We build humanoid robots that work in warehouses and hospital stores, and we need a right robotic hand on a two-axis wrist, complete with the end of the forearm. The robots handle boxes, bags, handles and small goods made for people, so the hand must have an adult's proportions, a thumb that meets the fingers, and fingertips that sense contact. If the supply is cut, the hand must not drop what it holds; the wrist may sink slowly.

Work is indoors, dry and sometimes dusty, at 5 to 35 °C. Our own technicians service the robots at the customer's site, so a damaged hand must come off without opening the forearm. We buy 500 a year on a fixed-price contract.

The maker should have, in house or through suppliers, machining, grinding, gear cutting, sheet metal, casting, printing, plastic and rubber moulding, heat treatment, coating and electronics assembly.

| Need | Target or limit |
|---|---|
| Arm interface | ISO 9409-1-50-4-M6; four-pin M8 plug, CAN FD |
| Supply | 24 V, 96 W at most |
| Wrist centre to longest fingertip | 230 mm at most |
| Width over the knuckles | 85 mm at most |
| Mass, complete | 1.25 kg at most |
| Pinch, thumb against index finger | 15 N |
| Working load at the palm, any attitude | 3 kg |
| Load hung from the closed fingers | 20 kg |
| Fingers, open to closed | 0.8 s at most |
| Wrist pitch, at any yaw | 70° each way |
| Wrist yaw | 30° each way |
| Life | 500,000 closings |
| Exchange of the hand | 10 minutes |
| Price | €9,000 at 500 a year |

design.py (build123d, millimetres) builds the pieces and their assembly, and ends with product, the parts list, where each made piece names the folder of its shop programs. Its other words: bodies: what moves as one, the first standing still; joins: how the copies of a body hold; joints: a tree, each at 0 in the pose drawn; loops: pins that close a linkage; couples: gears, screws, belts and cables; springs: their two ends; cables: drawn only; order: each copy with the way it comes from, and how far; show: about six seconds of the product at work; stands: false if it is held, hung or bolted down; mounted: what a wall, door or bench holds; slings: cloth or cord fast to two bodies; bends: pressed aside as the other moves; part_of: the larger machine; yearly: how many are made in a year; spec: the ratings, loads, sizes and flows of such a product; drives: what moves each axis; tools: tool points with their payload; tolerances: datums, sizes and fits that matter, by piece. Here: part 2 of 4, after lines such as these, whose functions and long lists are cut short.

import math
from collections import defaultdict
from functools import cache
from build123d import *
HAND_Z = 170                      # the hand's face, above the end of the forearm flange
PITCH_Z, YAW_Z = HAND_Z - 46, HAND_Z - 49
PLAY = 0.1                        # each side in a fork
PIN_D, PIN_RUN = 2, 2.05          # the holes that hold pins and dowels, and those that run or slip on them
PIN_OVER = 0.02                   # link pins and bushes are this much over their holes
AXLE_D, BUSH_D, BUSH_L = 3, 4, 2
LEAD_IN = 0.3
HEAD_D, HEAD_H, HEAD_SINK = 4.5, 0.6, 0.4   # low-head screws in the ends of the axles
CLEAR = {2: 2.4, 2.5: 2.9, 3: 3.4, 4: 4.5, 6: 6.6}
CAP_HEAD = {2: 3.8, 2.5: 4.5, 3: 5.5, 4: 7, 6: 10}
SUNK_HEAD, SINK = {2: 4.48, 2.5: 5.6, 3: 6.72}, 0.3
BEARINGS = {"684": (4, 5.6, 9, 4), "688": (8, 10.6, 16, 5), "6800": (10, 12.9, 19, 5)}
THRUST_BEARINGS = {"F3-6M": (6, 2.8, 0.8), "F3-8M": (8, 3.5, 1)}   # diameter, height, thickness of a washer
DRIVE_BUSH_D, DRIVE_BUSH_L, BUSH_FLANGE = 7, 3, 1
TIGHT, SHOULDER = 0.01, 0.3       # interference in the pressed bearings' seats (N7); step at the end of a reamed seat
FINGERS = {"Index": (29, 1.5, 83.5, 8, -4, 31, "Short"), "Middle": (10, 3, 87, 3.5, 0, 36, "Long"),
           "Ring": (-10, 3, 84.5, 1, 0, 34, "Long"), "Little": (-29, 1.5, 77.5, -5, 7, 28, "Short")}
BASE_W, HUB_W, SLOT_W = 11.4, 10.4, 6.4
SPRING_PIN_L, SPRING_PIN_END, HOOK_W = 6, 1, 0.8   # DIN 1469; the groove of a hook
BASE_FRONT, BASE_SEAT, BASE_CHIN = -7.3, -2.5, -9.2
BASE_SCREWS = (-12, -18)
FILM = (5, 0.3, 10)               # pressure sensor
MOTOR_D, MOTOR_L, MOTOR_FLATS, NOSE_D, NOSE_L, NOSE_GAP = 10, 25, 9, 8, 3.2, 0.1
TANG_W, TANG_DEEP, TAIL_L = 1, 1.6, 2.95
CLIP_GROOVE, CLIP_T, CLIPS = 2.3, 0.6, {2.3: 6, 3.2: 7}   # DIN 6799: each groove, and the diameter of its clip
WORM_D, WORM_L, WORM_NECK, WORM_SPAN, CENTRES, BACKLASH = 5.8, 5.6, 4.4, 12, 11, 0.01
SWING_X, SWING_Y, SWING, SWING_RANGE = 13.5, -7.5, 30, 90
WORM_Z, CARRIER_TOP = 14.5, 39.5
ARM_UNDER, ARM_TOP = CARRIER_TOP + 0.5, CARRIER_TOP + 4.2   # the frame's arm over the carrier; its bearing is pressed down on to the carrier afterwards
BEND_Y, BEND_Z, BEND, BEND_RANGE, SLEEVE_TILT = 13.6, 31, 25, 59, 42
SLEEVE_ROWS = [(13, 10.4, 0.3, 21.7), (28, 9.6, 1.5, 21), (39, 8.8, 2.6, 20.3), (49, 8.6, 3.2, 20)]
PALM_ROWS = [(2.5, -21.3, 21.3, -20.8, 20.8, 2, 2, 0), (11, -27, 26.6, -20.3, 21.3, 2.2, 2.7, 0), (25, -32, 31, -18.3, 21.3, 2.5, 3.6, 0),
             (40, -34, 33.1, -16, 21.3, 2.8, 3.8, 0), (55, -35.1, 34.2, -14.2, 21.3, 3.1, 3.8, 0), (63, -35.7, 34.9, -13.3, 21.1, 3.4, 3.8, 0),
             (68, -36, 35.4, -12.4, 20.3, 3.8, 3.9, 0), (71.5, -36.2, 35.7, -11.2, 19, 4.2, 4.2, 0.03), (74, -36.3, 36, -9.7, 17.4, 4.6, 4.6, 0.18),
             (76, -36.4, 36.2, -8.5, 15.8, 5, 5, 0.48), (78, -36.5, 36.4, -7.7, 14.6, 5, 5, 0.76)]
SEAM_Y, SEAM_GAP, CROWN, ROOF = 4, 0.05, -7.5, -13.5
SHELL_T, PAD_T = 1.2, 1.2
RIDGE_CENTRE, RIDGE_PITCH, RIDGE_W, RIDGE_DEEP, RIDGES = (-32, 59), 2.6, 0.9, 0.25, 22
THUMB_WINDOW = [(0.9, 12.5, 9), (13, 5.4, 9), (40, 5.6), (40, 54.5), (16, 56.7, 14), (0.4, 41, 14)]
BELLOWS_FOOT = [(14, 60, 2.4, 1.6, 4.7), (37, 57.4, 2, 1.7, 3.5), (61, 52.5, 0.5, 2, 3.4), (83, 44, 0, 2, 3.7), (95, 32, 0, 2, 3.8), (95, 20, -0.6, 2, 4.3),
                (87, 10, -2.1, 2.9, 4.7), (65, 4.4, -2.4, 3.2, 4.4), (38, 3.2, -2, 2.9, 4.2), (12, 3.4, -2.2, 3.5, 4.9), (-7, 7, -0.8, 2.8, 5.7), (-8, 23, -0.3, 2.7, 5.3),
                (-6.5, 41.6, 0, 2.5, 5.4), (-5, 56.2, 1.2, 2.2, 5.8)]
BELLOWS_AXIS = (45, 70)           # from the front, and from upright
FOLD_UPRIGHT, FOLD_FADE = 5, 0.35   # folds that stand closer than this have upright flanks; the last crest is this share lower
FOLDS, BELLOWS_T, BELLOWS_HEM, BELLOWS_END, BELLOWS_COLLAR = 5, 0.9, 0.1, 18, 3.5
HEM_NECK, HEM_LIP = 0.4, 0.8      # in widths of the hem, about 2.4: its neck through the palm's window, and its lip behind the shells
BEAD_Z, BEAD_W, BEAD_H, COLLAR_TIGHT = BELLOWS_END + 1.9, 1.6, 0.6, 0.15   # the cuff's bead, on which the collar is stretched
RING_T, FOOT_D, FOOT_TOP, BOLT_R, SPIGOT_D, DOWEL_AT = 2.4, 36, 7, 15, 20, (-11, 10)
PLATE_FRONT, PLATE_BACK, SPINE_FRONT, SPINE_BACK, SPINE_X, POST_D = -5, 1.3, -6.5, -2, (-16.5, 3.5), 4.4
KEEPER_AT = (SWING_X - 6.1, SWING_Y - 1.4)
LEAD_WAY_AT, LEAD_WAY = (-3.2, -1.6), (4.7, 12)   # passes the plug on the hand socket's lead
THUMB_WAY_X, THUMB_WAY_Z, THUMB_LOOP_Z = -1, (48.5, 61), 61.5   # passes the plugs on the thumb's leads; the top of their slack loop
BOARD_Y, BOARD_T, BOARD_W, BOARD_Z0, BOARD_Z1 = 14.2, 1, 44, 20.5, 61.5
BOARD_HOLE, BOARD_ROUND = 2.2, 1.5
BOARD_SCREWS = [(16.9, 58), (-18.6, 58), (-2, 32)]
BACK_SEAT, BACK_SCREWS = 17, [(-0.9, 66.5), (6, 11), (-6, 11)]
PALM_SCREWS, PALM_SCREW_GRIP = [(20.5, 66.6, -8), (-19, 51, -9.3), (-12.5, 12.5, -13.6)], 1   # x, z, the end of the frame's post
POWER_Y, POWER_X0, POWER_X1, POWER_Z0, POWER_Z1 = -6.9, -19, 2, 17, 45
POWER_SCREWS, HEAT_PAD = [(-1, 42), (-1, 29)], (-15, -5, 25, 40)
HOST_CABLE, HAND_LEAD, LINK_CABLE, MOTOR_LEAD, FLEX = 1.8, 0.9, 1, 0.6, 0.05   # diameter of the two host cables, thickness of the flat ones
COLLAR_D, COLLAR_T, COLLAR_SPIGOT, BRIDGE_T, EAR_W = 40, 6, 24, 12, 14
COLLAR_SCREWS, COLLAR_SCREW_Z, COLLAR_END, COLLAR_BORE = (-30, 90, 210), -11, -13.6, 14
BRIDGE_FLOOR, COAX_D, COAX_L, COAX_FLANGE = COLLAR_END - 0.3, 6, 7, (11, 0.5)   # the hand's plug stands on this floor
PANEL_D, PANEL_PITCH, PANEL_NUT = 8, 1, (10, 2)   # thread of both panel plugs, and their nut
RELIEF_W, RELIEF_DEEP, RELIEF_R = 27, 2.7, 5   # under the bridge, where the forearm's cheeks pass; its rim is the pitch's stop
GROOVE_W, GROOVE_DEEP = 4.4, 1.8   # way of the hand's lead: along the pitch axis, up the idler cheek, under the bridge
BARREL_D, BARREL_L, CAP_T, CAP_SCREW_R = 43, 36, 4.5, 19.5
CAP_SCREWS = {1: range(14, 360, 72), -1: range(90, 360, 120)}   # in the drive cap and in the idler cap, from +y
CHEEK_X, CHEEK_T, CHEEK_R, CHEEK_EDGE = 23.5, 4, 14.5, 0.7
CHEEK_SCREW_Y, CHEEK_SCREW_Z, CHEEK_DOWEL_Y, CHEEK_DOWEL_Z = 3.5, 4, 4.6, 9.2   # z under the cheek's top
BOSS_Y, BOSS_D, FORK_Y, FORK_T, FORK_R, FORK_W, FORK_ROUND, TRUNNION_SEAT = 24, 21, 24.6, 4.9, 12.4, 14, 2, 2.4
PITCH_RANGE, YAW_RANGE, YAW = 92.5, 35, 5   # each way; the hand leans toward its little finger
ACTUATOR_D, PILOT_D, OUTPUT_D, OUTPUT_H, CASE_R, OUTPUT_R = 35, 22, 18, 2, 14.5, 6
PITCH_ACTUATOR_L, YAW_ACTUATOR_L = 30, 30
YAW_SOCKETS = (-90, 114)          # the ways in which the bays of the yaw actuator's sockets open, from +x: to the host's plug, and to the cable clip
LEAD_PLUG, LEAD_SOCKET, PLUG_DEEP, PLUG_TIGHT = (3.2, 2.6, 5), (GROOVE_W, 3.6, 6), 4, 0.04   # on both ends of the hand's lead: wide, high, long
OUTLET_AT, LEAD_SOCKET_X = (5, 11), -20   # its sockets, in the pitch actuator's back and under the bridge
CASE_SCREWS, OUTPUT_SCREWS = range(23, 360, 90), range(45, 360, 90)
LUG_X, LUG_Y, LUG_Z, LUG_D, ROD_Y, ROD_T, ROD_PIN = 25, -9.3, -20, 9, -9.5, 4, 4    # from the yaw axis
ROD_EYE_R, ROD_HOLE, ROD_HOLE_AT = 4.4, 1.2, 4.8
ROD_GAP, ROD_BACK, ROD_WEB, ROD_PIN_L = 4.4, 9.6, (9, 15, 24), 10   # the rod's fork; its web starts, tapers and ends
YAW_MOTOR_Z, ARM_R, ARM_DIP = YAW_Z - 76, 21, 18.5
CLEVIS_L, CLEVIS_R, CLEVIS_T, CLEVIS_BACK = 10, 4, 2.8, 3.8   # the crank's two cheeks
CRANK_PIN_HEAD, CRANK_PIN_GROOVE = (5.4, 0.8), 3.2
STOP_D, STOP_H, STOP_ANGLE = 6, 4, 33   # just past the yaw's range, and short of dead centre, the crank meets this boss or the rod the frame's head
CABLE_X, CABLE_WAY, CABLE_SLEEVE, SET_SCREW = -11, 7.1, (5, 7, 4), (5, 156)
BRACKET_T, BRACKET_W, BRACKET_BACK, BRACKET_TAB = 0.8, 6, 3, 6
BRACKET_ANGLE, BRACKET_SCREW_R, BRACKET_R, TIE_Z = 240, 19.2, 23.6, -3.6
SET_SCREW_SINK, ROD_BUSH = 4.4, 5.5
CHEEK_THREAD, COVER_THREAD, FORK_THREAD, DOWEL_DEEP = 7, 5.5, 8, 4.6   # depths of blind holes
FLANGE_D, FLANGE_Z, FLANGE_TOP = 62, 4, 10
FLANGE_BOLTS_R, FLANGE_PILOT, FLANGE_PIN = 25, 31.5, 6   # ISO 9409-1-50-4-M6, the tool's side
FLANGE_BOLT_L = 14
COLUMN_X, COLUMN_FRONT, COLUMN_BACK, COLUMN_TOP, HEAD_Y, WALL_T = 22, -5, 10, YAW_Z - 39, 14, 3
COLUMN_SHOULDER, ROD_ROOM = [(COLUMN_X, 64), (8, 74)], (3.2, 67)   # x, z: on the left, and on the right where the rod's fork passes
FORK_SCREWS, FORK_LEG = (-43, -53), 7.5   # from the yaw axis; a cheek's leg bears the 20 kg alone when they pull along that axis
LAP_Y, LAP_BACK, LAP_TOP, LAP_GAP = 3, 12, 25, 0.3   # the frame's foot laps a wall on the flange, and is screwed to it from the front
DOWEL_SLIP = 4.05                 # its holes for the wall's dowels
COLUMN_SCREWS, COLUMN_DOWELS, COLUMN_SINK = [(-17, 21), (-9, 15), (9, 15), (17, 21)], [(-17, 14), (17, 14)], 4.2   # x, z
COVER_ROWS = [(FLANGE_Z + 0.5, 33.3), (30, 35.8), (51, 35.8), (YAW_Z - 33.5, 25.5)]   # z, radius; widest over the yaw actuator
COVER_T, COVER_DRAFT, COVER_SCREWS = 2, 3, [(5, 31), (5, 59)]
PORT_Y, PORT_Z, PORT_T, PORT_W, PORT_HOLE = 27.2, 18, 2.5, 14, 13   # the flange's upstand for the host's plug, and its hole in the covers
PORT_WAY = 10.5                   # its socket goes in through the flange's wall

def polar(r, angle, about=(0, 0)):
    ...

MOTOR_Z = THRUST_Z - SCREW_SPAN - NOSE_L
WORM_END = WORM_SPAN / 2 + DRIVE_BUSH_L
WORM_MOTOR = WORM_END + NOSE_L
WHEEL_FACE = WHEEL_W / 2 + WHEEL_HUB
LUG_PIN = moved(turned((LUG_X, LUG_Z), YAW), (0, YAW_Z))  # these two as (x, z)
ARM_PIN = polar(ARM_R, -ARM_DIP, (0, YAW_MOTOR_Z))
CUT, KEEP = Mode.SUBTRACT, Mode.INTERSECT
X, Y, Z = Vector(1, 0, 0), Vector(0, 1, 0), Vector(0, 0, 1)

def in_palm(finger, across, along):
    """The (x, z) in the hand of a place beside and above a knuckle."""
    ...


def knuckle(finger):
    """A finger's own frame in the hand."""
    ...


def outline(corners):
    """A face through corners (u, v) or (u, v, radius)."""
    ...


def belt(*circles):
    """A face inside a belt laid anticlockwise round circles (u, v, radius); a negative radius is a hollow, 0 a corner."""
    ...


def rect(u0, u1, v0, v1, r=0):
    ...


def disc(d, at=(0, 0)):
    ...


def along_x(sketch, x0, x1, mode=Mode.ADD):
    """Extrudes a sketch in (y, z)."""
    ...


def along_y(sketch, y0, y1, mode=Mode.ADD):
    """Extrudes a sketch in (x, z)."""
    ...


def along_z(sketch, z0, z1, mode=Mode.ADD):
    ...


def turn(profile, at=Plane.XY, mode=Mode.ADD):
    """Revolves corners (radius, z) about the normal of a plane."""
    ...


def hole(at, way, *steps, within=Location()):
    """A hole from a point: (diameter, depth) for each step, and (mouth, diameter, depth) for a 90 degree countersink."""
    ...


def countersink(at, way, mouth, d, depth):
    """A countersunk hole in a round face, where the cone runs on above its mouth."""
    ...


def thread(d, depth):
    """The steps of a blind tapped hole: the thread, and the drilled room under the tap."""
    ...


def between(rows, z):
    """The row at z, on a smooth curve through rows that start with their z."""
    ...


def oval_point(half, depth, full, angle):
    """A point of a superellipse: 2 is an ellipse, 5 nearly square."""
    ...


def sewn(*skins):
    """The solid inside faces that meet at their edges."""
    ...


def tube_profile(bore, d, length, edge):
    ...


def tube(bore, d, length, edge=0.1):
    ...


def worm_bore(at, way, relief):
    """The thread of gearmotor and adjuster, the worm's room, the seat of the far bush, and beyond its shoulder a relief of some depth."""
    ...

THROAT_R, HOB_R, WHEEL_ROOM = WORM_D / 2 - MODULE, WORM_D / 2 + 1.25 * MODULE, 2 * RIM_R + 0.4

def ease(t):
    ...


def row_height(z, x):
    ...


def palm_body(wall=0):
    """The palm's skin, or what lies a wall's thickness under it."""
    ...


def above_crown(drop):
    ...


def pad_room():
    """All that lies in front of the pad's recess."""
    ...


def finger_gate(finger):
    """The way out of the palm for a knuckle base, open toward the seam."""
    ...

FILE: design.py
def shell_half(side, wall):
    """A half of the palm's skin, hollowed, with a way out for each finger."""
    with BuildPart() as room:
        add(palm_body(wall))
        along_y(above_crown(ROOF), -30, 30, CUT)
    with BuildPart() as part:
        add(palm_body())
        along_y(above_crown(CROWN), -30, 30, CUT)
        along_y(rect(-50, 50, 0, 100), SEAM_Y + side * SEAM_GAP, SEAM_Y - side * 40, CUT)
        add(room.part, mode=CUT)
        along_z(disc(FOOT_D + 0.3), 0, FOOT_TOP, CUT)
        for finger, (x, y, z, fan, *_) in FINGERS.items():
            extrude(Pos(x, y, z) * Rot(0, fan, 0) * Pos(0, 0, -20) * finger_gate(finger), 20, dir=Plane(knuckle(finger)).z_dir, mode=CUT)
    return part.part


def palm_point(angle, z, wall=0):
    """The place on the palm's skin, or a wall under it, on a row and at an angle from +x toward the front."""
    _, left, right, front, back, *fulls, _ = between(PALM_ROWS, z)
    half = (right - left) / 2 - wall * math.hypot(1, (between(PALM_ROWS, z + 0.1)[1] - left) / 0.1)
    u, v = oval_point(half, (SEAM_Y - front if angle > 0 else back - SEAM_Y) - wall, fulls[angle <= 0], -angle)
    return Vector(x := (left + right) / 2 + u, SEAM_Y + v, row_height(z, x))


def skin_y(x, z, side):
    _, left, right, front, back, *fulls, _ = between(PALM_ROWS, z)
    full = fulls[side > 0]
    return SEAM_Y + ((back if side > 0 else front) - SEAM_Y) * (1 - abs((2 * x - left - right) / (right - left)) ** full) ** (1 / full)


def shell_boss(x, z, seat, side, wall):
    """Under a screw; near the knuckles it runs on into the shell's roof."""
    with BuildPart() as part:
        along_y(rect(x - 3.2, x + 3.2, z - 3.2, z + (9 if z > 60 else 3.2), 3.1), seat, side * 25)
        along_y(above_crown(ROOF + 1), -30, 30, CUT)
        add(palm_body(wall), mode=KEEP)
    return part.part


def make_palm_shell():
    with BuildPart() as part:
        add(shell_half(-1, PAD_T + SHELL_T))
        for x, z, seat in PALM_SCREWS:
            add(shell_boss(x, z, seat, -1, PAD_T + SHELL_T / 4))
        add(pad_room(), mode=CUT)
        along_y(outline(THUMB_WINDOW), -30, 10, CUT)
        along_y(disc(MOTOR_D, in_palm("Little", -0.6, MOTOR_Z - MOTOR_L + 1.5)), SEAM_Y - 2, 10, CUT)   # clears the little finger's motor
        for x, z, seat in PALM_SCREWS:
            hole((x, seat - 8, z), Y, (HEAD_D + 0.3, 8 - PALM_SCREW_GRIP), (CLEAR[2], 8))
    return part.part


def make_back_shell():
    with BuildPart() as part:
        add(shell_half(1, SHELL_T))
        for x, z in BACK_SCREWS:
            add(shell_boss(x, z, BACK_SEAT, 1, SHELL_T / 4))
            hole((x, BACK_SEAT + 11.5, z), -Y, (CAP_HEAD[2] + 0.4, 10), (CLEAR[2], 12))
    return part.part


@cache
def ridge_gaps():
    """The fine grooves between the pad's ridges, in rings about its corner under the little finger."""
    rings = [Face(Wire.make_circle(r + RIDGE_W / 2, Plane((*RIDGE_CENTRE, 0))), [Wire.make_circle(r - RIDGE_W / 2, Plane((*RIDGE_CENTRE, 0)))])
             for r in (RIDGE_PITCH * (k + 1.5) for k in range(RIDGES))]
    field = outline([(-23.2, 13), (-16, 5), (-4.5, 7), (-6, 32), (-1, 48), (9, 58), (21, 62), (29, 62), (29, 66.5), (15, 72), (0, 72.6), (-16, 69), (-25.5, 63.5), (-30.2, 62), (-27.2, 26)])
    with BuildPart() as part:
        for ring in rings:
            for strip in (ring & field).faces():
                along_y(strip, -30, 0)
        add(palm_body(RIDGE_DEEP), mode=CUT)
    return part.part


def make_palm_pad():
    with BuildPart() as part:
        add(palm_body())
        add(pad_room(), mode=KEEP)
        along_y(rect(-50, 50, 0, 100), SEAM_Y - SEAM_GAP, 40, CUT)
        along_y(outline(THUMB_WINDOW), -30, 10, CUT)
        add(ridge_gaps(), mode=CUT)
    return part.part


CARRIER = Pos(SWING_X, SWING_Y, 0) * Rot(0, 0, -90 - SWING)
SLEEVE = CARRIER * Pos(0, BEND_Y, BEND_Z) * Rot(-SLEEVE_TILT, 0, 0)
BELLOWS = Pos(SWING_X, SWING_Y, BEND_Z) * Rot(0, 0, BELLOWS_AXIS[0]) * Rot(BELLOWS_AXIS[1], 0, 0)   # its own frame: z runs through it, and it curves about x


def cuff_point(k, z, off):
    """Off the cuff's face, at a height on the sleeve; k counts round it."""
    _, half, front, back = between(SLEEVE_ROWS, z)
    u, v = oval_point(half + off, (back - front) / 2 + off, 2.8, -105 + 360 * k / len(BELLOWS_FOOT))
    return (SLEEVE * Pos(u, (front + back) / 2 + v, z)).position


FOOT_ROWS = [(k, *BELLOWS_FOOT[k % len(BELLOWS_FOOT)][:2]) for k in range(-2, len(BELLOWS_FOOT) + 2)]


def hem_point(k, inset=0, wall=0):
    """On the palm at the outer edge of the bellows' hem, or an inset toward its middle, and a wall under the skin."""
    _, angle, z = between(FOOT_ROWS, k)
    angle, z = 45 + (angle - 45) * (1 - 0.1 * inset), 31 + (z - 31) * (1 - 0.085 * inset)
    skin, normal = palm_point(angle, z), Z.cross(palm_point(angle + 1, z) - palm_point(angle - 1, z)).normalized()
    return skin + normal * normal.dot(palm_point(angle, z, wall) - skin)


@cache
def window_edge(k):
    """The inset at which the hem reaches the edge of the window or of the back shell, and the wall there."""
    window = outline(THUMB_WINDOW)
    front, back = (next(n / 25 for n in range(100) if past(hem_point(k, n / 25))) for past in (lambda p: window.is_inside((p.X, p.Z)), lambda p: p.Y < SEAM_Y))
    return max(front, back), SHELL_T + PAD_T * ease(0.75 + (front - back) / 2)


def bellows_lip(k, inset, walls, more):
    edge, wall = window_edge(k)
    return hem_point(k, edge + inset, walls * wall + more)


def bellows_point(k, t):
    """On the straight line from the palm (t = 0) to the thumb (t = 1)."""
    return hem_point(k) * (1 - t) + cuff_point(k, BELLOWS_END, 1.5) * t


@cache
def bellows_out(k):
    """The way in which the folds rise."""
    return (bellows_point(k + 1, 0.5) - bellows_point(k - 1, 0.5)).cross(bellows_point(k, 1) - bellows_point(k, 0)).normalized()


def fold_middle(k, phase):
    """In the middle of the wall. phase counts the folds from valley to valley; where they crowd, their flanks stand upright."""
    _, _, sag, crest, deep = BELLOWS_FOOT[k]
    pitch, top = (bellows_point(k, 1) - bellows_point(k, 0)).length / FOLDS, crest - BELLOWS_T / 2
    along = phase + min(1, FOLD_UPRIGHT / pitch, 0.5 + (phase < FOLDS - 0.5)) * math.sin(4 * math.pi * phase) / (4 * math.pi)
    low = -BELLOWS_T / 2 if phase > FOLDS - 0.5 else top - deep + (phase < 1.5) * sag / 2
    top -= crest * FOLD_FADE * ease((phase - FOLDS / 2) / 2)
    rise = low + (top - low) * math.sin(math.pi * phase) ** 2 - sag * math.sin(math.pi * (along - 0.5) / (FOLDS - 0.5))
    return bellows_point(k, BELLOWS_HEM + (1 - BELLOWS_HEM) * along / FOLDS) + bellows_out(k) * rise


def fold_point(k, phase, inner):
    round_it = (bellows_point(k, 1) - bellows_point(k, 0)).cross(bellows_out(k))
    normal = round_it.cross(fold_middle(k, phase + 0.001) - fold_middle(k, phase - 0.001)).normalized()
    return fold_middle(k, phase) + normal * BELLOWS_T * (0.5 - inner)


def ring_through(point, fine=1):
    spots = [n / fine for n in range(fine * len(BELLOWS_FOOT) + 1)]
    return Wire([Edge.make_spline([Plane(BELLOWS).to_local_coords(point(k if fine > 1 else int(k))) for k in spots[:-1]], periodic=True, parameters=spots)])


def band(rings, ruled=True):
    """The faces through rings."""
    return Shell.make_loft(rings, ruled).faces()


@cache
def bellows_rings(inner):
    """The rings of the outer or the inner face: those of the hem, of the folds (eight to each), and of the collar."""
    grommet = [(0, 0, 0), (0, 1, 0), (-HEM_LIP, 1, 0), (-HEM_LIP, 1, BELLOWS_T), (HEM_NECK, 1, BELLOWS_T), (HEM_NECK, 0, 0)]
    hem = [ring_through(lambda k: bellows_lip(k, *corner), 3) for corner in grommet] if inner else [ring_through(hem_point, 3), ring_through(lambda k: hem_point(k, 0.1, -BELLOWS_T), 3)]
    folds = [ring_through(lambda k: fold_point(k, n / 8, inner)) for n in range(4, 8 * FOLDS + 1)]
    groove = [(BEAD_Z + along * BEAD_W, rise * BEAD_H) for along, rise in ((-0.5, 0), (-0.2, 1), (0.2, 1), (0.5, 0))]
    corners = [(BELLOWS_END + 0.3, 0), *groove] if inner else [(z, BEAD_H) for z, _ in groove[::3]]
    collar = [ring_through(lambda k: cuff_point(k, z, off - COLLAR_TIGHT + BELLOWS_T * (1 - inner))) for z, off in (*corners, (BELLOWS_END + BELLOWS_COLLAR, 0))]
    return hem, folds, collar


def bellows_skin(inner):
    """A hem that is buttoned into the palm's window like a grommet, the flanks of the folds, and a grooved collar on the cuff's bead."""
    hem, folds, collar = bellows_rings(inner)
    waves = [face for n in range(0, len(folds) - 1, 4) for face in band(folds[n:n + 5], False)]
    return band(hem + folds[:1]) + waves + band(folds[-1:] + collar)


def bellows_rim(end):
    """The hem's face on the palm, or with end = -1 the collar's edge."""
    return band([bellows_rings(inner)[end][end] for inner in (0, 1)])


def make_thumb_bellows():
    with BuildPart() as part:
        add(sewn(*bellows_skin(0), *bellows_skin(1), *bellows_rim(0), *bellows_rim(-1)))
    return part.part


def frame_top():
    """The upper edge of the frame's plate: a tab under each knuckle."""
    corners, sill, top = [], ROOF - 0.8, BASE_CHIN - 0.1
    for finger in FINGERS:
        corners += [(*in_palm(finger, across, along), r) for across, along, r in ((8.4, sill, 1.5), (4.6, sill, 1.5), (4.6, top, 1.5), (-4.6, top, 1.5), (-4.6, sill, 1.5), (-8.4, sill, 1.5))]
    return corners


def make_palm_frame():
    swing, worm, seat = (SWING_X, SWING_Y), (SWING_Y + CENTRES, WORM_Z), WORM_Z - WHEEL_FACE
    _, _, bearing_d, bearing_w = BEARINGS["684"]
    boss, start, deck, roof = bearing_d / 2 + 1.2, SWING_X - WORM_MOTOR, seat - 0.3, WORM_Z + 5.2
    with BuildPart() as part:
        along_y(outline([in_palm("Index", 3.3, BASE_CHIN - 0.1), *frame_top()[3:-3], in_palm("Little", -3, BASE_CHIN - 0.1), (-29.5, 46, 3), (8.5, 46), (8.5, 48), (14, 48), (28, 53, 3)]), PLATE_FRONT, PLATE_BACK)
        for finger in FINGERS:
            extrude(knuckle(finger) * Pos(0, 0, -45) * rect(-BASE_W / 2 - 0.05, BASE_W / 2 + 0.05, BASE_SEAT, 5), 45, mode=CUT)
            extrude(knuckle(finger) * (Plane.XZ.offset(2 - BASE_SEAT) * rect(-6.2, 6.2, ROOF - 1.6, 0, 1.6)), 8, mode=CUT)
        # Foot and spine, with the way of the socket's lead
        (x, y), slot, reach = LEAD_WAY_AT, LEAD_WAY[0] / 2, LEAD_WAY[1] / 2
        along_z(disc(FOOT_D) & disc(50, polar(8.5, 140)), RING_T, FOOT_TOP)   # cut back for the bellows' lip
        along_y(rect(*SPINE_X, FOOT_TOP, 46.5), SPINE_FRONT, SPINE_BACK)
        along_y(rect(x - slot, x + slot, 0, 15, 2.3), SPINE_FRONT, SPINE_BACK, CUT)
        along_z(rect(x - slot, x + slot, y - reach, y + reach, 2.3), RING_T, FOOT_TOP, CUT)
        # Seats of the thumb's swing bearings, and the housing of its worm
        along_z(outline([(start, SWING_Y - boss), (SWING_X + boss, SWING_Y - boss, boss), (SWING_X + boss, worm[0] + 5.4), (start, worm[0] + 5.4)]), FOOT_TOP - 0.5, deck)
        along_z(belt((*swing, boss), (SWING_X, -0.5, 0), (SPINE_X[1], -0.5, 0), (SPINE_X[1], SPINE_FRONT, 0), (*KEEPER_AT, 2.2)), ARM_UNDER, ARM_TOP)
        along_y(rect(0, 8.5, ARM_UNDER, 47), SPINE_FRONT, -0.5)
        along_x(rect(worm[0] - 4.6, worm[0] + 5.4, WORM_Z - 4.8, roof, 1.5), start, SWING_X + WORM_END + 1.1)
        along_z(rect(start, SPINE_X[1], SPINE_FRONT, 1), FOOT_TOP, roof)
        along_y(rect(start - 2.1, start, FOOT_TOP, FOOT_TOP + 2.1) - disc(4.2, (start - 2.1, FOOT_TOP + 2.1)), SPINE_BACK, 2)
        along_y(rect(SWING_X - WORM_SPAN / 2, SWING_X + WORM_SPAN / 2, deck, roof + 3, 1.6), -5, worm[0] - 2.1, CUT)
        along_z(disc(WHEEL_ROOM, swing), deck, roof, CUT)
        along_z(disc(bearing_d + 2 * LEAD_IN, swing), ARM_TOP, 90, CUT)
        hole((*swing, ARM_TOP), -Z, (bearing_d + 2 * LEAD_IN, bearing_d - TIGHT, ARM_TOP + bearing_w - seat), (bearing_d - 2 * SHOULDER, ARM_TOP + bearing_w - seat + 0.6))
        along_z(disc(2, KEEPER_AT), ARM_UNDER, ARM_TOP, CUT)
        along_y(rect(THUMB_WAY_X - slot, THUMB_WAY_X + slot, *THUMB_WAY_Z, 2.3), PLATE_FRONT, PLATE_BACK, CUT)
        # Posts of the boards and the back shell
        for x, z in BACK_SCREWS[1:]:
            along_y(rect(x - 3, x + 3, FOOT_TOP - 2, z + 3, 1.5), worm[0] + (5 if x > 0 else 7), BACK_SEAT)
        for places, top in ((BOARD_SCREWS, BOARD_Y), (BACK_SCREWS, BACK_SEAT)):
            for x, z in places:
                along_y(disc(POST_D, (x, z)), SPINE_BACK - 0.5 if z > 20 else 11, top)
                hole((x, top, z), -Y, *thread(2, 5.2))
        worm_bore((start, *worm), X, 0.6)
        for x, z in POWER_SCREWS:
            along_y(disc(POST_D, (x, z)), POWER_Y, SPINE_FRONT)
            hole((x, POWER_Y, z), Y, *thread(2, 3.6))
        for x, z, end in PALM_SCREWS:
            along_y(disc(POST_D, (x, z)), end, PLATE_FRONT)
            hole((x, end, z), Y, *thread(2, 4.6))
        for finger in FINGERS:
            for z in BASE_SCREWS:
                hole((0, BASE_SEAT - 8, z), Y, (CAP_HEAD[2] + 0.4, 6), (CLEAR[2], 8), within=knuckle(finger))
        for angle in range(0, 360, 90):
            hole((*polar(BOLT_R, angle), RING_T), Z, *(thread(3, 5.5) if angle == 0 else [(3, FOOT_TOP - RING_T)]))
        along_z(disc(PIN_D, DOWEL_AT), RING_T, FOOT_TOP, CUT)
    return part.part


def ring_profile():
    r, bore = COLLAR_D / 2, 8.5
    return [(bore, -2), (SPIGOT_D / 2 - 0.32, -2), (SPIGOT_D / 2 - 0.02, -1.7), (SPIGOT_D / 2 - 0.02, 0), (r - 0.2, 0), (r, 0.2), (r, RING_T), (bore, RING_T)]


def make_base_ring():
    with BuildPart() as part:
        turn(ring_profile())
        with PolarLocations(BOLT_R, 4):
            Hole(CLEAR[3] / 2)
        along_z(disc(PIN_RUN, DOWEL_AT), 0, RING_T, CUT)
    return part.part


def board(x0, x1, z0, z1, screws):
    """A bare board, with the hand's z as its y."""
    with BuildPart() as part:
        along_z(rect(x0, x1, z0, z1, BOARD_ROUND), 0, BOARD_T)
        for at in screws:
            along_z(disc(BOARD_HOLE, at), 0, BOARD_T, CUT)
    return part.part


def make_main_board():
    """Its parts face the back shell, so its x runs against the hand's."""
    return board(-BOARD_W / 2, BOARD_W / 2, BOARD_Z0, BOARD_Z1, [(-x, z) for x, z in BOARD_SCREWS])


def make_connector_board():
    return board(POWER_X0, POWER_X1, POWER_Z0, POWER_Z1, POWER_SCREWS)


# Wrist and forearm

def collar_profile():
    r, spigot, bore, end = COLLAR_D / 2, COLLAR_SPIGOT / 2 - 0.02, COLLAR_BORE / 2, COLLAR_END
    return [(bore, end), (spigot - 0.5, end), (spigot, end + 0.5), (spigot, -COLLAR_T), (r - 0.4, -COLLAR_T), (r, 0.4 - COLLAR_T), (r, -0.2), (r - 0.2, 0),
            (SPIGOT_D / 2 + 0.3, 0), (SPIGOT_D / 2, -0.3), (SPIGOT_D / 2, -2.3), (bore, -2.3)]


def make_adapter_collar():
    with BuildPart() as part:
        turn(collar_profile())
        for angle in range(0, 360, 90):
            hole((*polar(BOLT_R, angle), -COLLAR_T), Z, (CAP_HEAD[3] + 0.3, 3), (CLEAR[3], COLLAR_T))
        along_z(disc(PIN_RUN, DOWEL_AT), -COLLAR_T, 0, CUT)
        for angle in COLLAR_SCREWS:
            hole((0, 0, COLLAR_SCREW_Z), (*polar(1, angle), 0), (3, COLLAR_SPIGOT / 2))
    return part.part


def make_fork_bridge():
    with BuildPart() as part:
        top, bottom = -COLLAR_T, -COLLAR_T - BRIDGE_T
        along_z(disc(COLLAR_D), bottom, top)
        along_z(rect(-CHEEK_X, CHEEK_X, -EAR_W / 2, EAR_W / 2), bottom, top)
        fillet([e for e in part.edges().filter_by(Axis.Z) if abs(abs(e.center().Y) - EAR_W / 2) < 0.01 and abs(e.center().X) < CHEEK_X - 1], 3.2)
        hole((0, 0, top), -Z, (COLLAR_SPIGOT + 0.8, COLLAR_SPIGOT, top - BRIDGE_FLOOR), (PANEL_D + 0.1, BRIDGE_T))
        hole((*DOWEL_AT, top), -Z, (PIN_D, DOWEL_DEEP))
        along_y(rect(-RELIEF_W / 2, RELIEF_W / 2, -40, bottom + RELIEF_DEEP, RELIEF_R), -30, 30, CUT)
        along_z(disc(COAX_FLANGE[0] + 0.4), bottom, bottom + RELIEF_DEEP + COAX_FLANGE[1], CUT)
        along_z(rect(-30, 0, -GROOVE_W / 2, GROOVE_W / 2), bottom, COLLAR_END, CUT)
        for angle in COLLAR_SCREWS:
            countersink((*polar(COLLAR_D / 2, angle), COLLAR_SCREW_Z), (*polar(-1, angle), 0), SUNK_HEAD[3] + 2 * SINK, CLEAR[3], 9)
        for side in (1, -1):
            for y in (CHEEK_SCREW_Y, -CHEEK_SCREW_Y):
                hole((side * CHEEK_X, y, top - CHEEK_SCREW_Z), X * -side, *thread(3, CHEEK_THREAD))
            hole((side * CHEEK_X, side * CHEEK_DOWEL_Y, top - CHEEK_DOWEL_Z), X * -side, (PIN_D, DOWEL_DEEP))
    return part.part


CHEEK_TOP = HAND_Z - PITCH_Z - COLLAR_T


def hand_cheek():
    """The plate of a cheek on the +x side, about the pitch axis."""
    with BuildPart() as part:
        along_x(belt((0, 0, CHEEK_R), (EAR_W / 2 - 1.5, CHEEK_TOP - 2.5, 2.5), (1.5 - EAR_W / 2, CHEEK_TOP - 2.5, 2.5)), CHEEK_X, CHEEK_X + CHEEK_T)
        chamfer(part.faces().sort_by(Axis.X)[-1].edges(), CHEEK_EDGE)
        for y in (CHEEK_SCREW_Y, -CHEEK_SCREW_Y):
            hole((CHEEK_X + CHEEK_T, y, CHEEK_TOP - CHEEK_SCREW_Z), -X, (SUNK_HEAD[3], CLEAR[3], CHEEK_T))
        hole((CHEEK_X, CHEEK_DOWEL_Y, CHEEK_TOP - CHEEK_DOWEL_Z), X, (PIN_RUN, 2.8))
    return part.part

def make_drive_cheek():
    with BuildPart() as part:
        add(hand_cheek())
        face = BARREL_L / 2 + OUTPUT_H
        turn([(0, face - 1.5), (2.7, face - 1.5), (2.98, face - 1.2), (2.98, face), (OUTPUT_D / 2 + 0.5, face), (OUTPUT_D / 2 + 0.5, CHEEK_X), (0, CHEEK_X)], Plane.YZ)
        for angle in OUTPUT_SCREWS:
            hole((CHEEK_X + CHEEK_T, *polar(OUTPUT_R, angle)), -X, (CAP_HEAD[2.5] + 0.3, 2.7), (CLEAR[2.5], CHEEK_X + CHEEK_T - face))
    return part.part


def make_idler_cheek():
    with BuildPart() as part:
        add(hand_cheek())
        bore, ring, _, width = BEARINGS["6800"]
        face = BARREL_L / 2 + CAP_T
        turn([(0, face - width), (bore / 2 - 0.4, face - width), (bore / 2, face - width + 0.4), (bore / 2, face), (ring / 2 - 0.2, face), (ring / 2 - 0.2, CHEEK_X), (0, CHEEK_X)], Plane.YZ)
        along_x(rect(-GROOVE_W / 2, GROOVE_W / 2, -3, HAND_Z - PITCH_Z + COLLAR_END, 2.1), 0, CHEEK_X + GROOVE_DEEP, CUT)
    return part.part


def make_wrist_barrel():
    with BuildPart() as part:
        half, drop = BARREL_L / 2, YAW_Z - PITCH_Z
        along_x(disc(BARREL_D), -half, half)
        along_y(disc(BOSS_D, (0, drop)), -BOSS_Y, BOSS_Y)
        fillet([e for e in part.edges() if e.geom_type not in (GeomType.LINE, GeomType.CIRCLE)], 2.1)
        along_x(disc(ACTUATOR_D + 0.06), -half, half, CUT)
        for side in (1, -1):
            hole((0, side * BOSS_Y, drop), Y * -side, (BEARINGS["688"][2] + 2 * LEAD_IN, BEARINGS["688"][2] - TIGHT, BEARINGS["688"][3]), (13, BEARINGS["688"][3] + 0.4))
            for angle in CAP_SCREWS[side]:
                hole((side * half, *polar(CAP_SCREW_R, angle)), X * -side, *thread(2, 5))
        hole((CABLE_X, 0, 0), (0, *polar(1, BRACKET_ANGLE)), (CABLE_WAY, BARREL_D))   # way in for the cables
        countersink((SET_SCREW[0], *polar(BARREL_D / 2, SET_SCREW[1])), (0, *polar(-1, SET_SCREW[1])), SET_SCREW_SINK, 3, 7)
    return part.part


def cap_screw_holes(side):
    for angle in CAP_SCREWS[side]:
        hole((side * (BARREL_L / 2 + CAP_T), *polar(CAP_SCREW_R, angle)), X * -side, (CAP_HEAD[2] + 0.8, 2.2), (CLEAR[2], CAP_T))


def make_drive_cap():
    with BuildPart() as part:
        inner, outer, lug = BARREL_L / 2, BARREL_L / 2 + CAP_T, (LUG_X, LUG_Z + YAW_Z - PITCH_Z)
        turn([(PILOT_D / 2 + 0.02, inner), (BARREL_D / 2 - 0.3, inner), (BARREL_D / 2, inner + 0.3), (BARREL_D / 2, outer - 0.6), (BARREL_D / 2 - 0.6, outer), (PILOT_D / 2 + 0.02, outer)], Plane.YZ)
        along_y(belt((*lug, LUG_D / 2), (outer - 0.3, -18.5, 0), (inner + 0.3, -18.5, 0), (inner + 0.3, -23.5, 0)), LUG_Y, LUG_Y + ROD_T)
        along_y(belt((*lug, ROD_EYE_R + 0.4), (*polar(12, 220, lug), ROD_EYE_R + 0.4)), LUG_Y + ROD_T, BARREL_D, CUT)   # room for the rod's rear leaf
        cap_screw_holes(1)
        for angle in CASE_SCREWS:
            hole((outer, *polar(CASE_R, angle)), -X, (SUNK_HEAD[2.5], CLEAR[2.5], CAP_T))
        hole((lug[0], LUG_Y + ROD_T, lug[1]), -Y, (ROD_BUSH + 2 * LEAD_IN, ROD_BUSH, ROD_T))
    return part.part


def idler_cap_profile():
    r, spigot, inner, outer = BARREL_D / 2, ACTUATOR_D / 2, BARREL_L / 2, BARREL_L / 2 + CAP_T
    seat, bore = outer - BEARINGS["6800"][3], (BEARINGS["6800"][2] - TIGHT) / 2
    return [(8, inner - 2), (spigot - 0.4, inner - 2), (spigot, inner - 1.6), (spigot, inner), (r - 0.3, inner), (r, inner + 0.3), (r, outer - 0.6), (r - 0.6, outer),
            (bore + 0.3, outer), (bore, outer - 0.3), (bore, seat), (8, seat)]


def make_idler_cap():
    with BuildPart() as part:
        turn(idler_cap_profile(), Plane((0, 0, 0), z_dir=-X))
        cap_screw_holes(-1)
        along_x(disc(2, polar(BRACKET_SCREW_R, BRACKET_ANGLE)), -BARREL_L / 2 - CAP_T, -BARREL_L / 2, CUT)
    return part.part


def make_cable_bracket():
    """Flat on z = 0 with its screw at the origin; the tab that takes the cable tie is bent down."""
    t, reach = BRACKET_T, BRACKET_R - BRACKET_SCREW_R
    with BuildPart() as part:
        along_y(belt((-BRACKET_BACK, 0, 0), (reach - 2 * t, -t, -t), (reach - t, -BRACKET_TAB, 0), (reach, -BRACKET_TAB, 0), (reach - 2 * t, -t, 2 * t), (-BRACKET_BACK, t, 0)),
                -BRACKET_W / 2, BRACKET_W / 2)
        along_z(disc(CLEAR[2]), 0, t, CUT)
    return part.part


def make_forearm_cheek():
    """On the -y side, about the yaw axis."""
    with BuildPart() as part:
        half, face, foot = FORK_W / 2, -FORK_Y - FORK_T, FORK_SCREWS[1] - 4
        along_y(belt((0, 0, FORK_R), (-half - 14, -21, -14), (-half + 3, foot + 3, 3), (half - 3, foot + 3, 3), (half + 14, -21, -14)), face, -HEAD_Y)
        fillet(part.faces().sort_by(Axis.Y)[0].edges(), FORK_ROUND)
        along_x(outline([(face - 1, -25.5), (-HEAD_Y - FORK_LEG, -34.5, 3), (-HEAD_Y - FORK_LEG, foot - 1), (face - 1, foot - 1)]), -15, 15, CUT)
        along_x(outline([(-FORK_Y, 15), (-FORK_Y, -23, 3), (-HEAD_Y + 1, -35), (-HEAD_Y + 1, 15)]), -15, 15, CUT)
        hole((0, -FORK_Y, 0), -Y, (BEARINGS["688"][0], TRUNNION_SEAT))
        hole((0, face, 0), Y, (SUNK_HEAD[2] + 2 * SINK, CLEAR[2], FORK_T))
        for z in FORK_SCREWS:
            hole((0, -HEAD_Y - FORK_LEG, z), Y, (SUNK_HEAD[3], CLEAR[3], FORK_LEG))
        along_y(disc(PIN_RUN, (0, sum(FORK_SCREWS) / 2)), face, 0, CUT)
    return part.part


def trunnion_profile():
    """From the bottom of the cheek's bore to the end that stands in the bearing."""
    r, collar, gap = BEARINGS["688"][0] / 2, BEARINGS["688"][1] / 2 - 0.1, FORK_Y - BOSS_Y
    end = TRUNNION_SEAT + gap + BEARINGS["688"][3] - 0.2
    return [(1, 0.1), (r - 0.3, 0.1), (r - 0.02, 0.4), (r - 0.02, TRUNNION_SEAT), (collar, TRUNNION_SEAT), (collar, TRUNNION_SEAT + gap),
            (r, TRUNNION_SEAT + gap), (r, end - 0.3), (r - 0.3, end), (1, end)]


def make_yaw_trunnion():
    with BuildPart() as part:
        turn(trunnion_profile())
    return part.part


ROD_L = math.dist(LUG_PIN, ARM_PIN)
CRANK_T = COLUMN_FRONT + WALL_T - OUTPUT_H - LUG_Y


def make_yaw_rod():
    """z = 0 behind its stem. The upper end is a fork round the barrel's lug, and its pin is seated in both leaves."""
    start, taper, end = ROD_WEB
    with BuildPart() as part:
        along_z(belt((0, 0, ROD_EYE_R), (ROD_L, 0, ROD_EYE_R), (25, 20.8, -20), (9, 0.6, 4.2)), -ROD_BACK, ROD_T)
        along_y(outline([(taper, -ROD_BACK), (ROD_L + 10, -ROD_BACK), (ROD_L + 10, 0), (end, 0, 6)]), -10, 10, CUT)
        along_y(rect(-10, start, -ROD_GAP, 0, 2.1), -10, 10, CUT)
        hole((0, 0, ROD_T), -Z, (ROD_PIN + 2 * LEAD_IN, ROD_PIN, ROD_PIN_L - PLAY), (3, ROD_T + ROD_BACK))
        hole((ROD_L, 0, ROD_T), -Z, (ROD_BUSH + 2 * LEAD_IN, ROD_BUSH, ROD_T))
        along_z(disc(ROD_HOLE, (ROD_HOLE_AT, 0)), 0, ROD_T, CUT)
    return part.part


def make_yaw_crank():
    """z = 0 on the actuator's output. Its arm is a clevis round the rod, open on the side where the rod leaves."""
    hub, eye, top = OUTPUT_D / 2 + 0.5, (ARM_R, 0, CLEVIS_R), CRANK_T + ROD_GAP + CLEVIS_T
    with BuildPart() as part:
        along_z(belt((0, 0, hub), (ARM_R - 1, 3 - hub, 3), eye), CRANK_T - CLEVIS_BACK, top)
        along_z(rect(-20, ARM_R - CLEVIS_L, -20, 20), CRANK_T, top, CUT)
        along_z(rect(0, 40, -ROD_EYE_R - 0.4, 20), CRANK_T, CRANK_T + ROD_GAP, CUT)
        turn([(0, -1.5), (2.7, -1.5), (2.98, -1.2), (2.98, 0), (hub, 0), (hub, CRANK_T - CLEVIS_BACK), (0, CRANK_T - CLEVIS_BACK)])
        for angle in OUTPUT_SCREWS:
            hole((*polar(OUTPUT_R, angle), CRANK_T), -Z, (CAP_HEAD[2.5] + 0.3, 2.7), (CLEAR[2.5], CRANK_T))
        hole((ARM_R, 0, CRANK_T - CLEVIS_BACK), Z, (CRANK_PIN_HEAD[0] + 0.2, CRANK_PIN_HEAD[1]), (ROD_PIN, top))
    return part.part


CRANK_PIN_GRIP = CLEVIS_BACK - CRANK_PIN_HEAD[1] + ROD_GAP + CLEVIS_T + PLAY


def crank_pin_profile():
    """z = 0 under its head. The land is pressed into the crank's rear cheek, so that it is the rod's bush that turns; head and clip keep the pin in."""
    (head, t), r, land, groove, clip = CRANK_PIN_HEAD, (ROD_PIN - TIGHT) / 2, (ROD_PIN + PIN_OVER) / 2, CRANK_PIN_GROOVE / 2, CRANK_PIN_GRIP
    step, past, end = CLEVIS_BACK - t - 0.2, clip + CLIP_T + 0.05, clip + 1.8
    return [(0, -t), (head / 2, -t), (head / 2, 0), (land, 0), (land, step), (r, step), (r, clip), (groove, clip), (groove, past), (r, past), (r, end - LEAD_IN), (r - LEAD_IN, end), (0, end)]


def make_crank_pin():
    with BuildPart() as part:
        turn(crank_pin_profile())
    return part.part


def make_forearm_frame():
    with BuildPart() as part:
        (half, low), (neck, high), (right, sill), foot, motor = *COLUMN_SHOULDER, ROD_ROOM, FLANGE_TOP + LAP_GAP, (0, YAW_MOTOR_Z)
        along_y(outline([(-half, foot), (half, foot), (half, sill, 4), (right, sill, 3.2), (right, COLUMN_TOP), (-neck, COLUMN_TOP), (-neck, high, 4), (-half, low, 4)]),
                COLUMN_FRONT, COLUMN_BACK)
        along_y(rect(-neck, right, YAW_Z + FORK_SCREWS[1] - 3.8, COLUMN_TOP), -HEAD_Y, HEAD_Y)
        along_y(rect(-half, half, foot, LAP_TOP + LAP_GAP), LAP_Y, COLUMN_BACK, CUT)
        along_y(disc(STOP_D, polar(CLEVIS_R + STOP_D / 2, STOP_ANGLE + 70, polar(ARM_R, STOP_ANGLE, motor))), COLUMN_FRONT - STOP_H, COLUMN_FRONT)
        hole((0, 30, YAW_MOTOR_Z), -Y, (ACTUATOR_D + 0.4, 30 - COLUMN_FRONT - WALL_T), (PILOT_D + 0.04, 30 - COLUMN_FRONT))
        for angle in CASE_SCREWS:
            x, z = polar(CASE_R, angle, motor)
            hole((x, COLUMN_FRONT, z), Y, (SUNK_HEAD[2.5], CLEAR[2.5], WALL_T))
        for side in (1, -1):
            for z in FORK_SCREWS:
                hole((0, side * HEAD_Y, YAW_Z + z), Y * -side, *thread(3, FORK_THREAD))
            hole((0, side * HEAD_Y, YAW_Z + sum(FORK_SCREWS) / 2), Y * -side, (PIN_D, DOWEL_DEEP))
            for y, z in COVER_SCREWS:
                hole((side * half, y, z), X * -side, *thread(3, COVER_THREAD))
        for x, z in COLUMN_SCREWS:
            hole((x, COLUMN_FRONT, z), Y, (CAP_HEAD[4] + 0.5, COLUMN_SINK), (CLEAR[4], LAP_Y - COLUMN_FRONT))
        for at in COLUMN_DOWELS:
            along_y(disc(DOWEL_SLIP, at), COLUMN_FRONT, LAP_Y, CUT)
    return part.part


def make_forearm_flange():
    """It is bolted to the arm first, with nothing over its four M6 bolts. The wrist then goes on to the dowels in its wall."""
    pilot = FLANGE_PILOT / 2 - 0.01
    with BuildPart() as part:
        turn([(0, 0), (pilot - 0.5, 0), (pilot, 0.5), (pilot, FLANGE_Z), (FLANGE_D / 2, FLANGE_Z), (FLANGE_D / 2, FLANGE_TOP), (0, FLANGE_TOP)])
        along_z(rect(-PORT_W / 2, PORT_W / 2, PORT_Y, PORT_Y + PORT_T), FLANGE_TOP, PORT_Z + PORT_W / 2)
        along_y(disc(PANEL_D + 0.1, (0, PORT_Z)), PORT_Y, PORT_Y + PORT_T, CUT)
        along_z(rect(-COLUMN_X, COLUMN_X, LAP_Y, LAP_BACK), FLANGE_TOP, LAP_TOP)
        for at in COLUMN_SCREWS:
            along_y(disc(4, at), LAP_Y, LAP_BACK, CUT)
        for at in COLUMN_DOWELS:
            along_y(disc(ROD_PIN - TIGHT, at), LAP_Y, LAP_BACK, CUT)
        along_y(disc(PORT_WAY, (0, PORT_Z)), LAP_Y, LAP_BACK, CUT)
        with PolarLocations(FLANGE_BOLTS_R, 4, 45):
            Hole(CLEAR[6] / 2)
        along_z(disc(FLANGE_PIN, (0, -FLANGE_BOLTS_R)), FLANGE_Z, FLANGE_TOP, CUT)
    return part.part


def cover_body(wall=0):
    rows = [(r - wall, z) for z, r in COVER_ROWS]
    with BuildPart() as part:
        turn([(0, rows[0][1]), rows[0], (*rows[1], 80), (*rows[2], 80), rows[3], (0, rows[3][1])])
    return part.part


def cover_boss(side, y, z, wall=0):
    """A drafted boss of the cover, or with a wall the well in it."""
    r, foot = 5 - wall, COLUMN_X + wall
    with BuildPart() as part:
        turn([(0, foot), (r, foot), (r + 0.4, foot + 15), (0, foot + 15)], Plane((0, y, z), z_dir=X * side))
    return part.part


def cover_draft(side):
    """Both rims slope away from the seam, the lower one beyond a flat for the gate"""
    foot, top, fall = COVER_ROWS[0][0], COVER_ROWS[-1][0], 40 * math.tan(math.radians(COVER_DRAFT))
    return outline([(0, foot), (side * 2, foot), (side * 40, foot + fall), (side * 40, top - fall), (0, top)])


def rod_slot():
    """Where the yaw rod leaves the right cover."""
    front, back, fork = ROD_Y - ROD_T - 1, ROD_Y + 1, ROD_Y + ROD_BACK + 1
    return outline([(front, 100), (front, 50, 2.9), (back, 50, 2.9), (back, 66, 6), (fork, 75, 4), (fork, 100)])


def forearm_cover(side):
    with BuildPart() as room:
        add(cover_body(COVER_T))
        for y, z in COVER_SCREWS:
            add(cover_boss(side, y, z), mode=CUT)
    with BuildPart() as part:
        add(cover_body())
        add(room.part, mode=CUT)
        along_x(rect(-50, 50, -5, 100), side * SEAM_GAP, -side * 50, CUT)
        along_y(cover_draft(side), -50, 50, KEEP)
        for y, z in COVER_SCREWS:
            add(cover_boss(side, y, z, COVER_T), mode=CUT)
            along_x(disc(CLEAR[3], (y, z)), -50, 50, CUT)
        along_y(disc(PORT_HOLE, (0, PORT_Z)), 0, 50, CUT)
        if side > 0:
            along_x(rod_slot(), 0, 50, CUT)
    return part.part


def make_left_cover():
    return forearm_cover(-1)


def make_right_cover():
    return forearm_cover(1)


# Bought parts

def hexagon(across):
    return outline([polar(across / 2 / math.cos(math.pi / 6), angle) for angle in range(0, 360, 60)])


def socket(across, z0, z1):
    along_z(hexagon(across), z0, z1, CUT)


def shank(d, length):
    return [(0, -length), (0.38 * d, -length), (d / 2, 0.12 * d - length)]


def cap_screw(d, length):
    r = CAP_HEAD[d] / 2
    with BuildPart() as part:
        turn([*shank(d, length), (d / 2, 0), (r, 0), (r, 0.9 * d), (r - 0.08 * d, d), (0, d)])
        socket(0.8 * d, 0.45 * d, d)
    return part.part


def sunk_screw(d, length):
    r = SUNK_HEAD[d] / 2
    with BuildPart() as part:
        turn([*shank(d, length), (d / 2, d / 2 - r), (r, 0), (0, 0)])
        socket(0.64 * d, -0.44 * d, 0)
    return part.part


def low_head_screw(length):
    with BuildPart() as part:
        turn([*shank(2, length), (1, 0), (HEAD_D / 2, 0), (HEAD_D / 2, HEAD_H - 0.25), (HEAD_D / 2 - 0.35, HEAD_H), (0, HEAD_H)])
        socket(1.3, -0.4, HEAD_H)
    return part.part


def set_screw(d, length):
    with BuildPart() as part:
        turn([*shank(d, length), (d / 2, 0), (0, 0)])
        socket(d / 2, -1.17, 0)
    return part.part


def rod_pin():
    """A slotted shoulder screw; z = 0 at its shoulder."""
    r, top = ROD_PIN / 2 - 0.015, ROD_PIN_L
    with BuildPart() as part:
        turn([*shank(3, 3.4), (1.5, 0), (r, 0), (r, top), (2.9, top), (2.9, top + 1.1), (2.5, top + 1.5), (0, top + 1.5)])
        along_z(rect(-4, 4, -0.3, 0.3), top + 0.7, top + 2, CUT)
    return part.part


def dowel(d, length):
    with BuildPart() as part:
        turn([(0, 0), (0.4 * d, 0), (d / 2, 0.1 * d), (d / 2, length - 0.1 * d), (0.4 * d, length), (0, length)])
    return part.part


def grooved_pin():
    """z = 0 in the middle of its neck."""
    r, neck, end = PIN_D / 2, HOOK_W / 2, -HOOK_W / 2 - SPRING_PIN_END
    with BuildPart() as part:
        turn([(0, end), (r, end, 0.4), (r, -neck), (r / 2, -neck), (r / 2, neck), (r, neck), (r, end + SPRING_PIN_L, 0.2), (0, end + SPRING_PIN_L)])
    return part.part


def inner_ring(size):
    bore, ring, _, width = BEARINGS[size]
    return tube(bore, ring, width, 0.02)


def outer_ring(size):
    _, ring, d, width = BEARINGS[size]
    return tube(ring + 0.4, d, width, 0.15)


def shaft_washer(size):
    d, height, t = THRUST_BEARINGS[size]
    with BuildPart() as part:
        turn(tube_profile(AXLE_D, d - 0.2, t, 0.1), Plane.XY.offset(height - t))
    return part.part


def housing_washer(size):
    """With the cage of balls on it."""
    d, height, t = THRUST_BEARINGS[size]
    with BuildPart() as part:
        turn(tube_profile(AXLE_D + 0.2, d, t, 0.1))
        along_z(disc(d - 0.6) - disc(AXLE_D + 0.4), t, height - t - 0.02)
    return part.part


def flanged_bush():
    with BuildPart() as part:
        add(tube(AXLE_D, BUSH_D + PIN_OVER, BUSH_FLANGE + BUSH_L, 0.2))
        along_z(disc(DRIVE_BUSH_D) - disc(AXLE_D), 0, BUSH_FLANGE)
    return part.part


def e_clip(groove):
    d = CLIPS[groove]
    with BuildPart() as part:
        along_z(disc(d), 0, CLIP_T)
        along_z(disc(groove), 0, CLIP_T, CUT)
        along_z(outline([(0, -0.43 * groove), (0.6 * d, -d / 4), (0.6 * d, d / 4), (0, 0.43 * groove)]), 0, CLIP_T, CUT)
    return part.part


def gearmotor():
    """Encoder, motor and gearhead with its spanner flats below z = 0, and the threaded nose above."""
    r, nose, end = MOTOR_D / 2, NOSE_D / 2, NOSE_L - NOSE_GAP
    seams = [corner for z in (3 - MOTOR_L, -10) for corner in ((r, z - 0.2), (r - 0.2, z), (r, z + 0.2))]
    with BuildPart() as part:
        turn([(0, -MOTOR_L), (r - 0.9, -MOTOR_L), (r, 0.9 - MOTOR_L), *seams, (r, 0), (nose, 0), (nose, end), (3.1, end), (3.1, 0), (1.52, 0), (1.52, -4), (0, -4)])
        along_z(disc(MOTOR_D + 1) - rect(-MOTOR_FLATS / 2, MOTOR_FLATS / 2, -MOTOR_D, MOTOR_D), -4, -1, CUT)
    return part.part


def gearmotor_shaft():
    with BuildPart() as part:
        along_z(disc(3), -3.95, 0.1)
        along_z(rect(0.02 - TANG_W / 2, TANG_W / 2 - 0.02, -1.4, 1.4), 0.1, TANG_DEEP + 0.1)
    return part.part


def pressure_film():
    with BuildPart() as part:
        along_y(rect(-FILM[0] / 2, FILM[0] / 2, 0, FILM[2], 1), -FILM[1], 0)
    return part.part


def actuator(length):
    """The case below z = 0."""
    r = ACTUATOR_D / 2
    with BuildPart() as part:
        turn([(0, -length), (r - 1, -length), (r, 1 - length), (r, 0), (PILOT_D / 2, 0), (PILOT_D / 2, 1.2), (PILOT_D / 2 - 0.3, 1.5),
              (OUTPUT_D / 2 + 0.03, 1.5), (OUTPUT_D / 2 + 0.03, -6), (0, -6)])
        for angle in CASE_SCREWS:
            hole((*polar(CASE_R, angle), 0), -Z, (2.5, 6))
    return part.part


def yaw_actuator():
    """Its two sockets are sunk in bays of the rim."""
    with BuildPart() as part:
        add(actuator(YAW_ACTUATOR_L))
        for angle in YAW_SOCKETS:
            along_z(Rot(0, 0, angle) * rect(8.5, ACTUATOR_D, -4, 4), -YAW_ACTUATOR_L, PLUG_DEEP - YAW_ACTUATOR_L, CUT)
    return part.part


def plug_face(over=0):
    """One corner is cut off as its key."""
    u, v = (LEAD_PLUG[0] + over) / 2, (LEAD_PLUG[1] + over) / 2
    return outline([(-u, -v), (u, -v), (u, v - 0.8), (u - 0.8, v), (-u, v)])


def pitch_actuator():
    """Its sockets are sunk: the host's in a bay of the rim, the hand's in the back."""
    with BuildPart() as part:
        add(actuator(PITCH_ACTUATOR_L))
        along_z(Rot(0, 0, BRACKET_ANGLE) * rect(8.5, ACTUATOR_D, -4, 4), -PITCH_ACTUATOR_L, PLUG_DEEP - PITCH_ACTUATOR_L, CUT)
        along_z(Pos(*OUTLET_AT) * plug_face(), -PITCH_ACTUATOR_L, PLUG_DEEP - PITCH_ACTUATOR_L, CUT)
    return part.part


def lead_plug():
    """z = 0 at its socket's mouth."""
    with BuildPart() as part:
        along_z(plug_face(PLUG_TIGHT), PLUG_DEEP - LEAD_PLUG[2], PLUG_DEEP)
    return part.part


def lead_socket():
    wide, high, length = LEAD_SOCKET
    with BuildPart() as part:
        along_z(rect(-wide / 2, wide / 2, -high / 2, high / 2, 0.3), 0, length)
        along_z(plug_face(), 0, PLUG_DEEP, CUT)
    return part.part


def actuator_output():
    with BuildPart() as part:
        along_z(disc(OUTPUT_D), -5.95, OUTPUT_H)
        hole((0, 0, OUTPUT_H), -Z, (6, 2))
        for angle in OUTPUT_SCREWS:
            hole((*polar(OUTPUT_R, angle), OUTPUT_H), -Z, (2.5, 5))
    return part.part


def host_socket():
    """IEC 61076-2-104, with pins. z = 0 on its shoulder; the nut and the host's cordset run on the same M8 x 1 thread."""
    r, end = PANEL_D / 2, PORT_T + PANEL_NUT[1] + 8.5
    with BuildPart() as part:
        turn([(0, -6), (5, -6), (5, 0), (r, 0), (r, end - 0.5), (r - 0.5, end), (2.9, end), (2.9, end - 7), (0, end - 7)])
        for at in ((-1.7, -0.5), (1.7, -0.5), (-1.1, 1.45), (1.1, 1.45)):
            along_z(disc(1, at), end - 7, end - 1.5)
    return part.part


def panel_nut():
    across, height = PANEL_NUT
    with BuildPart() as part:
        along_z(hexagon(across) - disc(PANEL_D), 0, height)
    return part.part


def hand_socket():
    """It floats in the collar's bore, shut in by its flange between the collar and the palm's frame."""
    r, bore, mouth = COLLAR_BORE / 2 - 0.05, COAX_D / 2 + 0.02, BRIDGE_FLOOR + PANEL_NUT[1] + 0.6
    with BuildPart() as part:
        turn([(bore + 1, mouth), (r - 0.4, mouth), (r, mouth + 0.4), (r, -2.3), (8.2, -2.3), (8.2, RING_T - 0.05), (0, RING_T - 0.05), (0, mouth + COAX_L), (bore, mouth + COAX_L), (bore, mouth + 1)])
    return part.part


def hand_plug():
    """Its flat flange is sunk in the bridge's underside, and its lead leaves sideways."""
    (d, t), r, pin, under, neck = COAX_FLANGE, PANEL_D / 2, COAX_D / 2, RELIEF_DEEP - COLLAR_T - BRIDGE_T, BRIDGE_FLOOR + PANEL_NUT[1] + 0.3
    with BuildPart() as part:
        turn([(0, under), (d / 2, under), (d / 2, under + t), (r, under + t), (r, neck), (pin, neck), (pin, neck + COAX_L - 1), (pin - 1, neck + COAX_L), (0, neck + COAX_L)])
    return part.part


def heat_pad():
    """As it is squeezed between the connector board and the frame."""
    with BuildPart() as part:
        along_y(rect(*HEAT_PAD), POWER_Y, SPINE_FRONT)
    return part.part


def cable_clip():
    """The two cables run along x, under its hoop."""
    with BuildPart() as part:
        along_z(rect(-4, 4, -4, 4, 1), 0, 0.8)
        along_x(rect(-2.8, 2.8, 0, 3.5, 1), -2, 2)
        along_x(rect(-1.95, 1.95, 0.8, 0.8 + HOST_CABLE, 0.8), -2, 2, CUT)
    return part.part


def cable_tie():
    """Round the bracket's tab and the two cables, as (x, y) of the bracket."""
    tab = BRACKET_R - BRACKET_SCREW_R
    with BuildPart() as part:
        held = [(tab - BRACKET_T + 0.01, -3, 0.01), (tab, -3, 0.01), (tab + 1, -1, 1), (tab + 1, 1, 1), (tab, 3, 0.01), (tab - BRACKET_T + 0.01, 3, 0.01)]
        along_z(belt(*((u, v, r + 0.5) for u, v, r in held)), -1, 1)
        along_z(rect(tab, tab + 2.5, -5, -2.6, 0.4), -1.4, 1.4)
        along_z(belt(*held), -2, 2, CUT)
    return part.part


# Where each copy stands, what it moves with, and how it goes in

FOREARM = Pos(0, 0, FLANGE_BOLT_L - FLANGE_TOP)   # the tips of the flange's bolts are at z = 0
BARREL = FOREARM * Pos(0, 0, YAW_Z) * Rot(0, -YAW, 0) * Pos(0, 0, PITCH_Z - YAW_Z)
HAND = BARREL * Pos(0, 0, HAND_Z - PITCH_Z)
BLACK_CABLE, GREY_LEAD, AMBER = "black rubber", "grey plastic", "#c8862a plastic"
PLACES, BODIES, JOINS, JOINTS, LOOPS, COUPLES, DRIVES, SPRINGS, CABLES, ORDER = defaultdict(list), defaultdict(list, forearm=[]), [], [], [], [], [], [], [], []


def spot(frame, point=(0, 0, 0)):
    return [round(v, 4) for v in (frame * Pos(*point)).position]


def heading(frame, way):
    return [round(v, 6) for v in (frame * Pos(*way)).position - frame.position]


def facing(frame, point, way, x=None):
    """A place in a frame, with its z along a way."""
    return frame * Plane(Vector(*point), x_dir=x, z_dir=Vector(*way)).location


def place(piece, at, body, *joins):
    """One more copy, and how it is joined to those that are there."""
    PLACES[piece].append(at)
    name = f"{piece}-{len(PLACES[piece])}"
    BODIES[body].append(name)
    JOINS.extend([name, other, kind] for other, kind in joins)
    return name
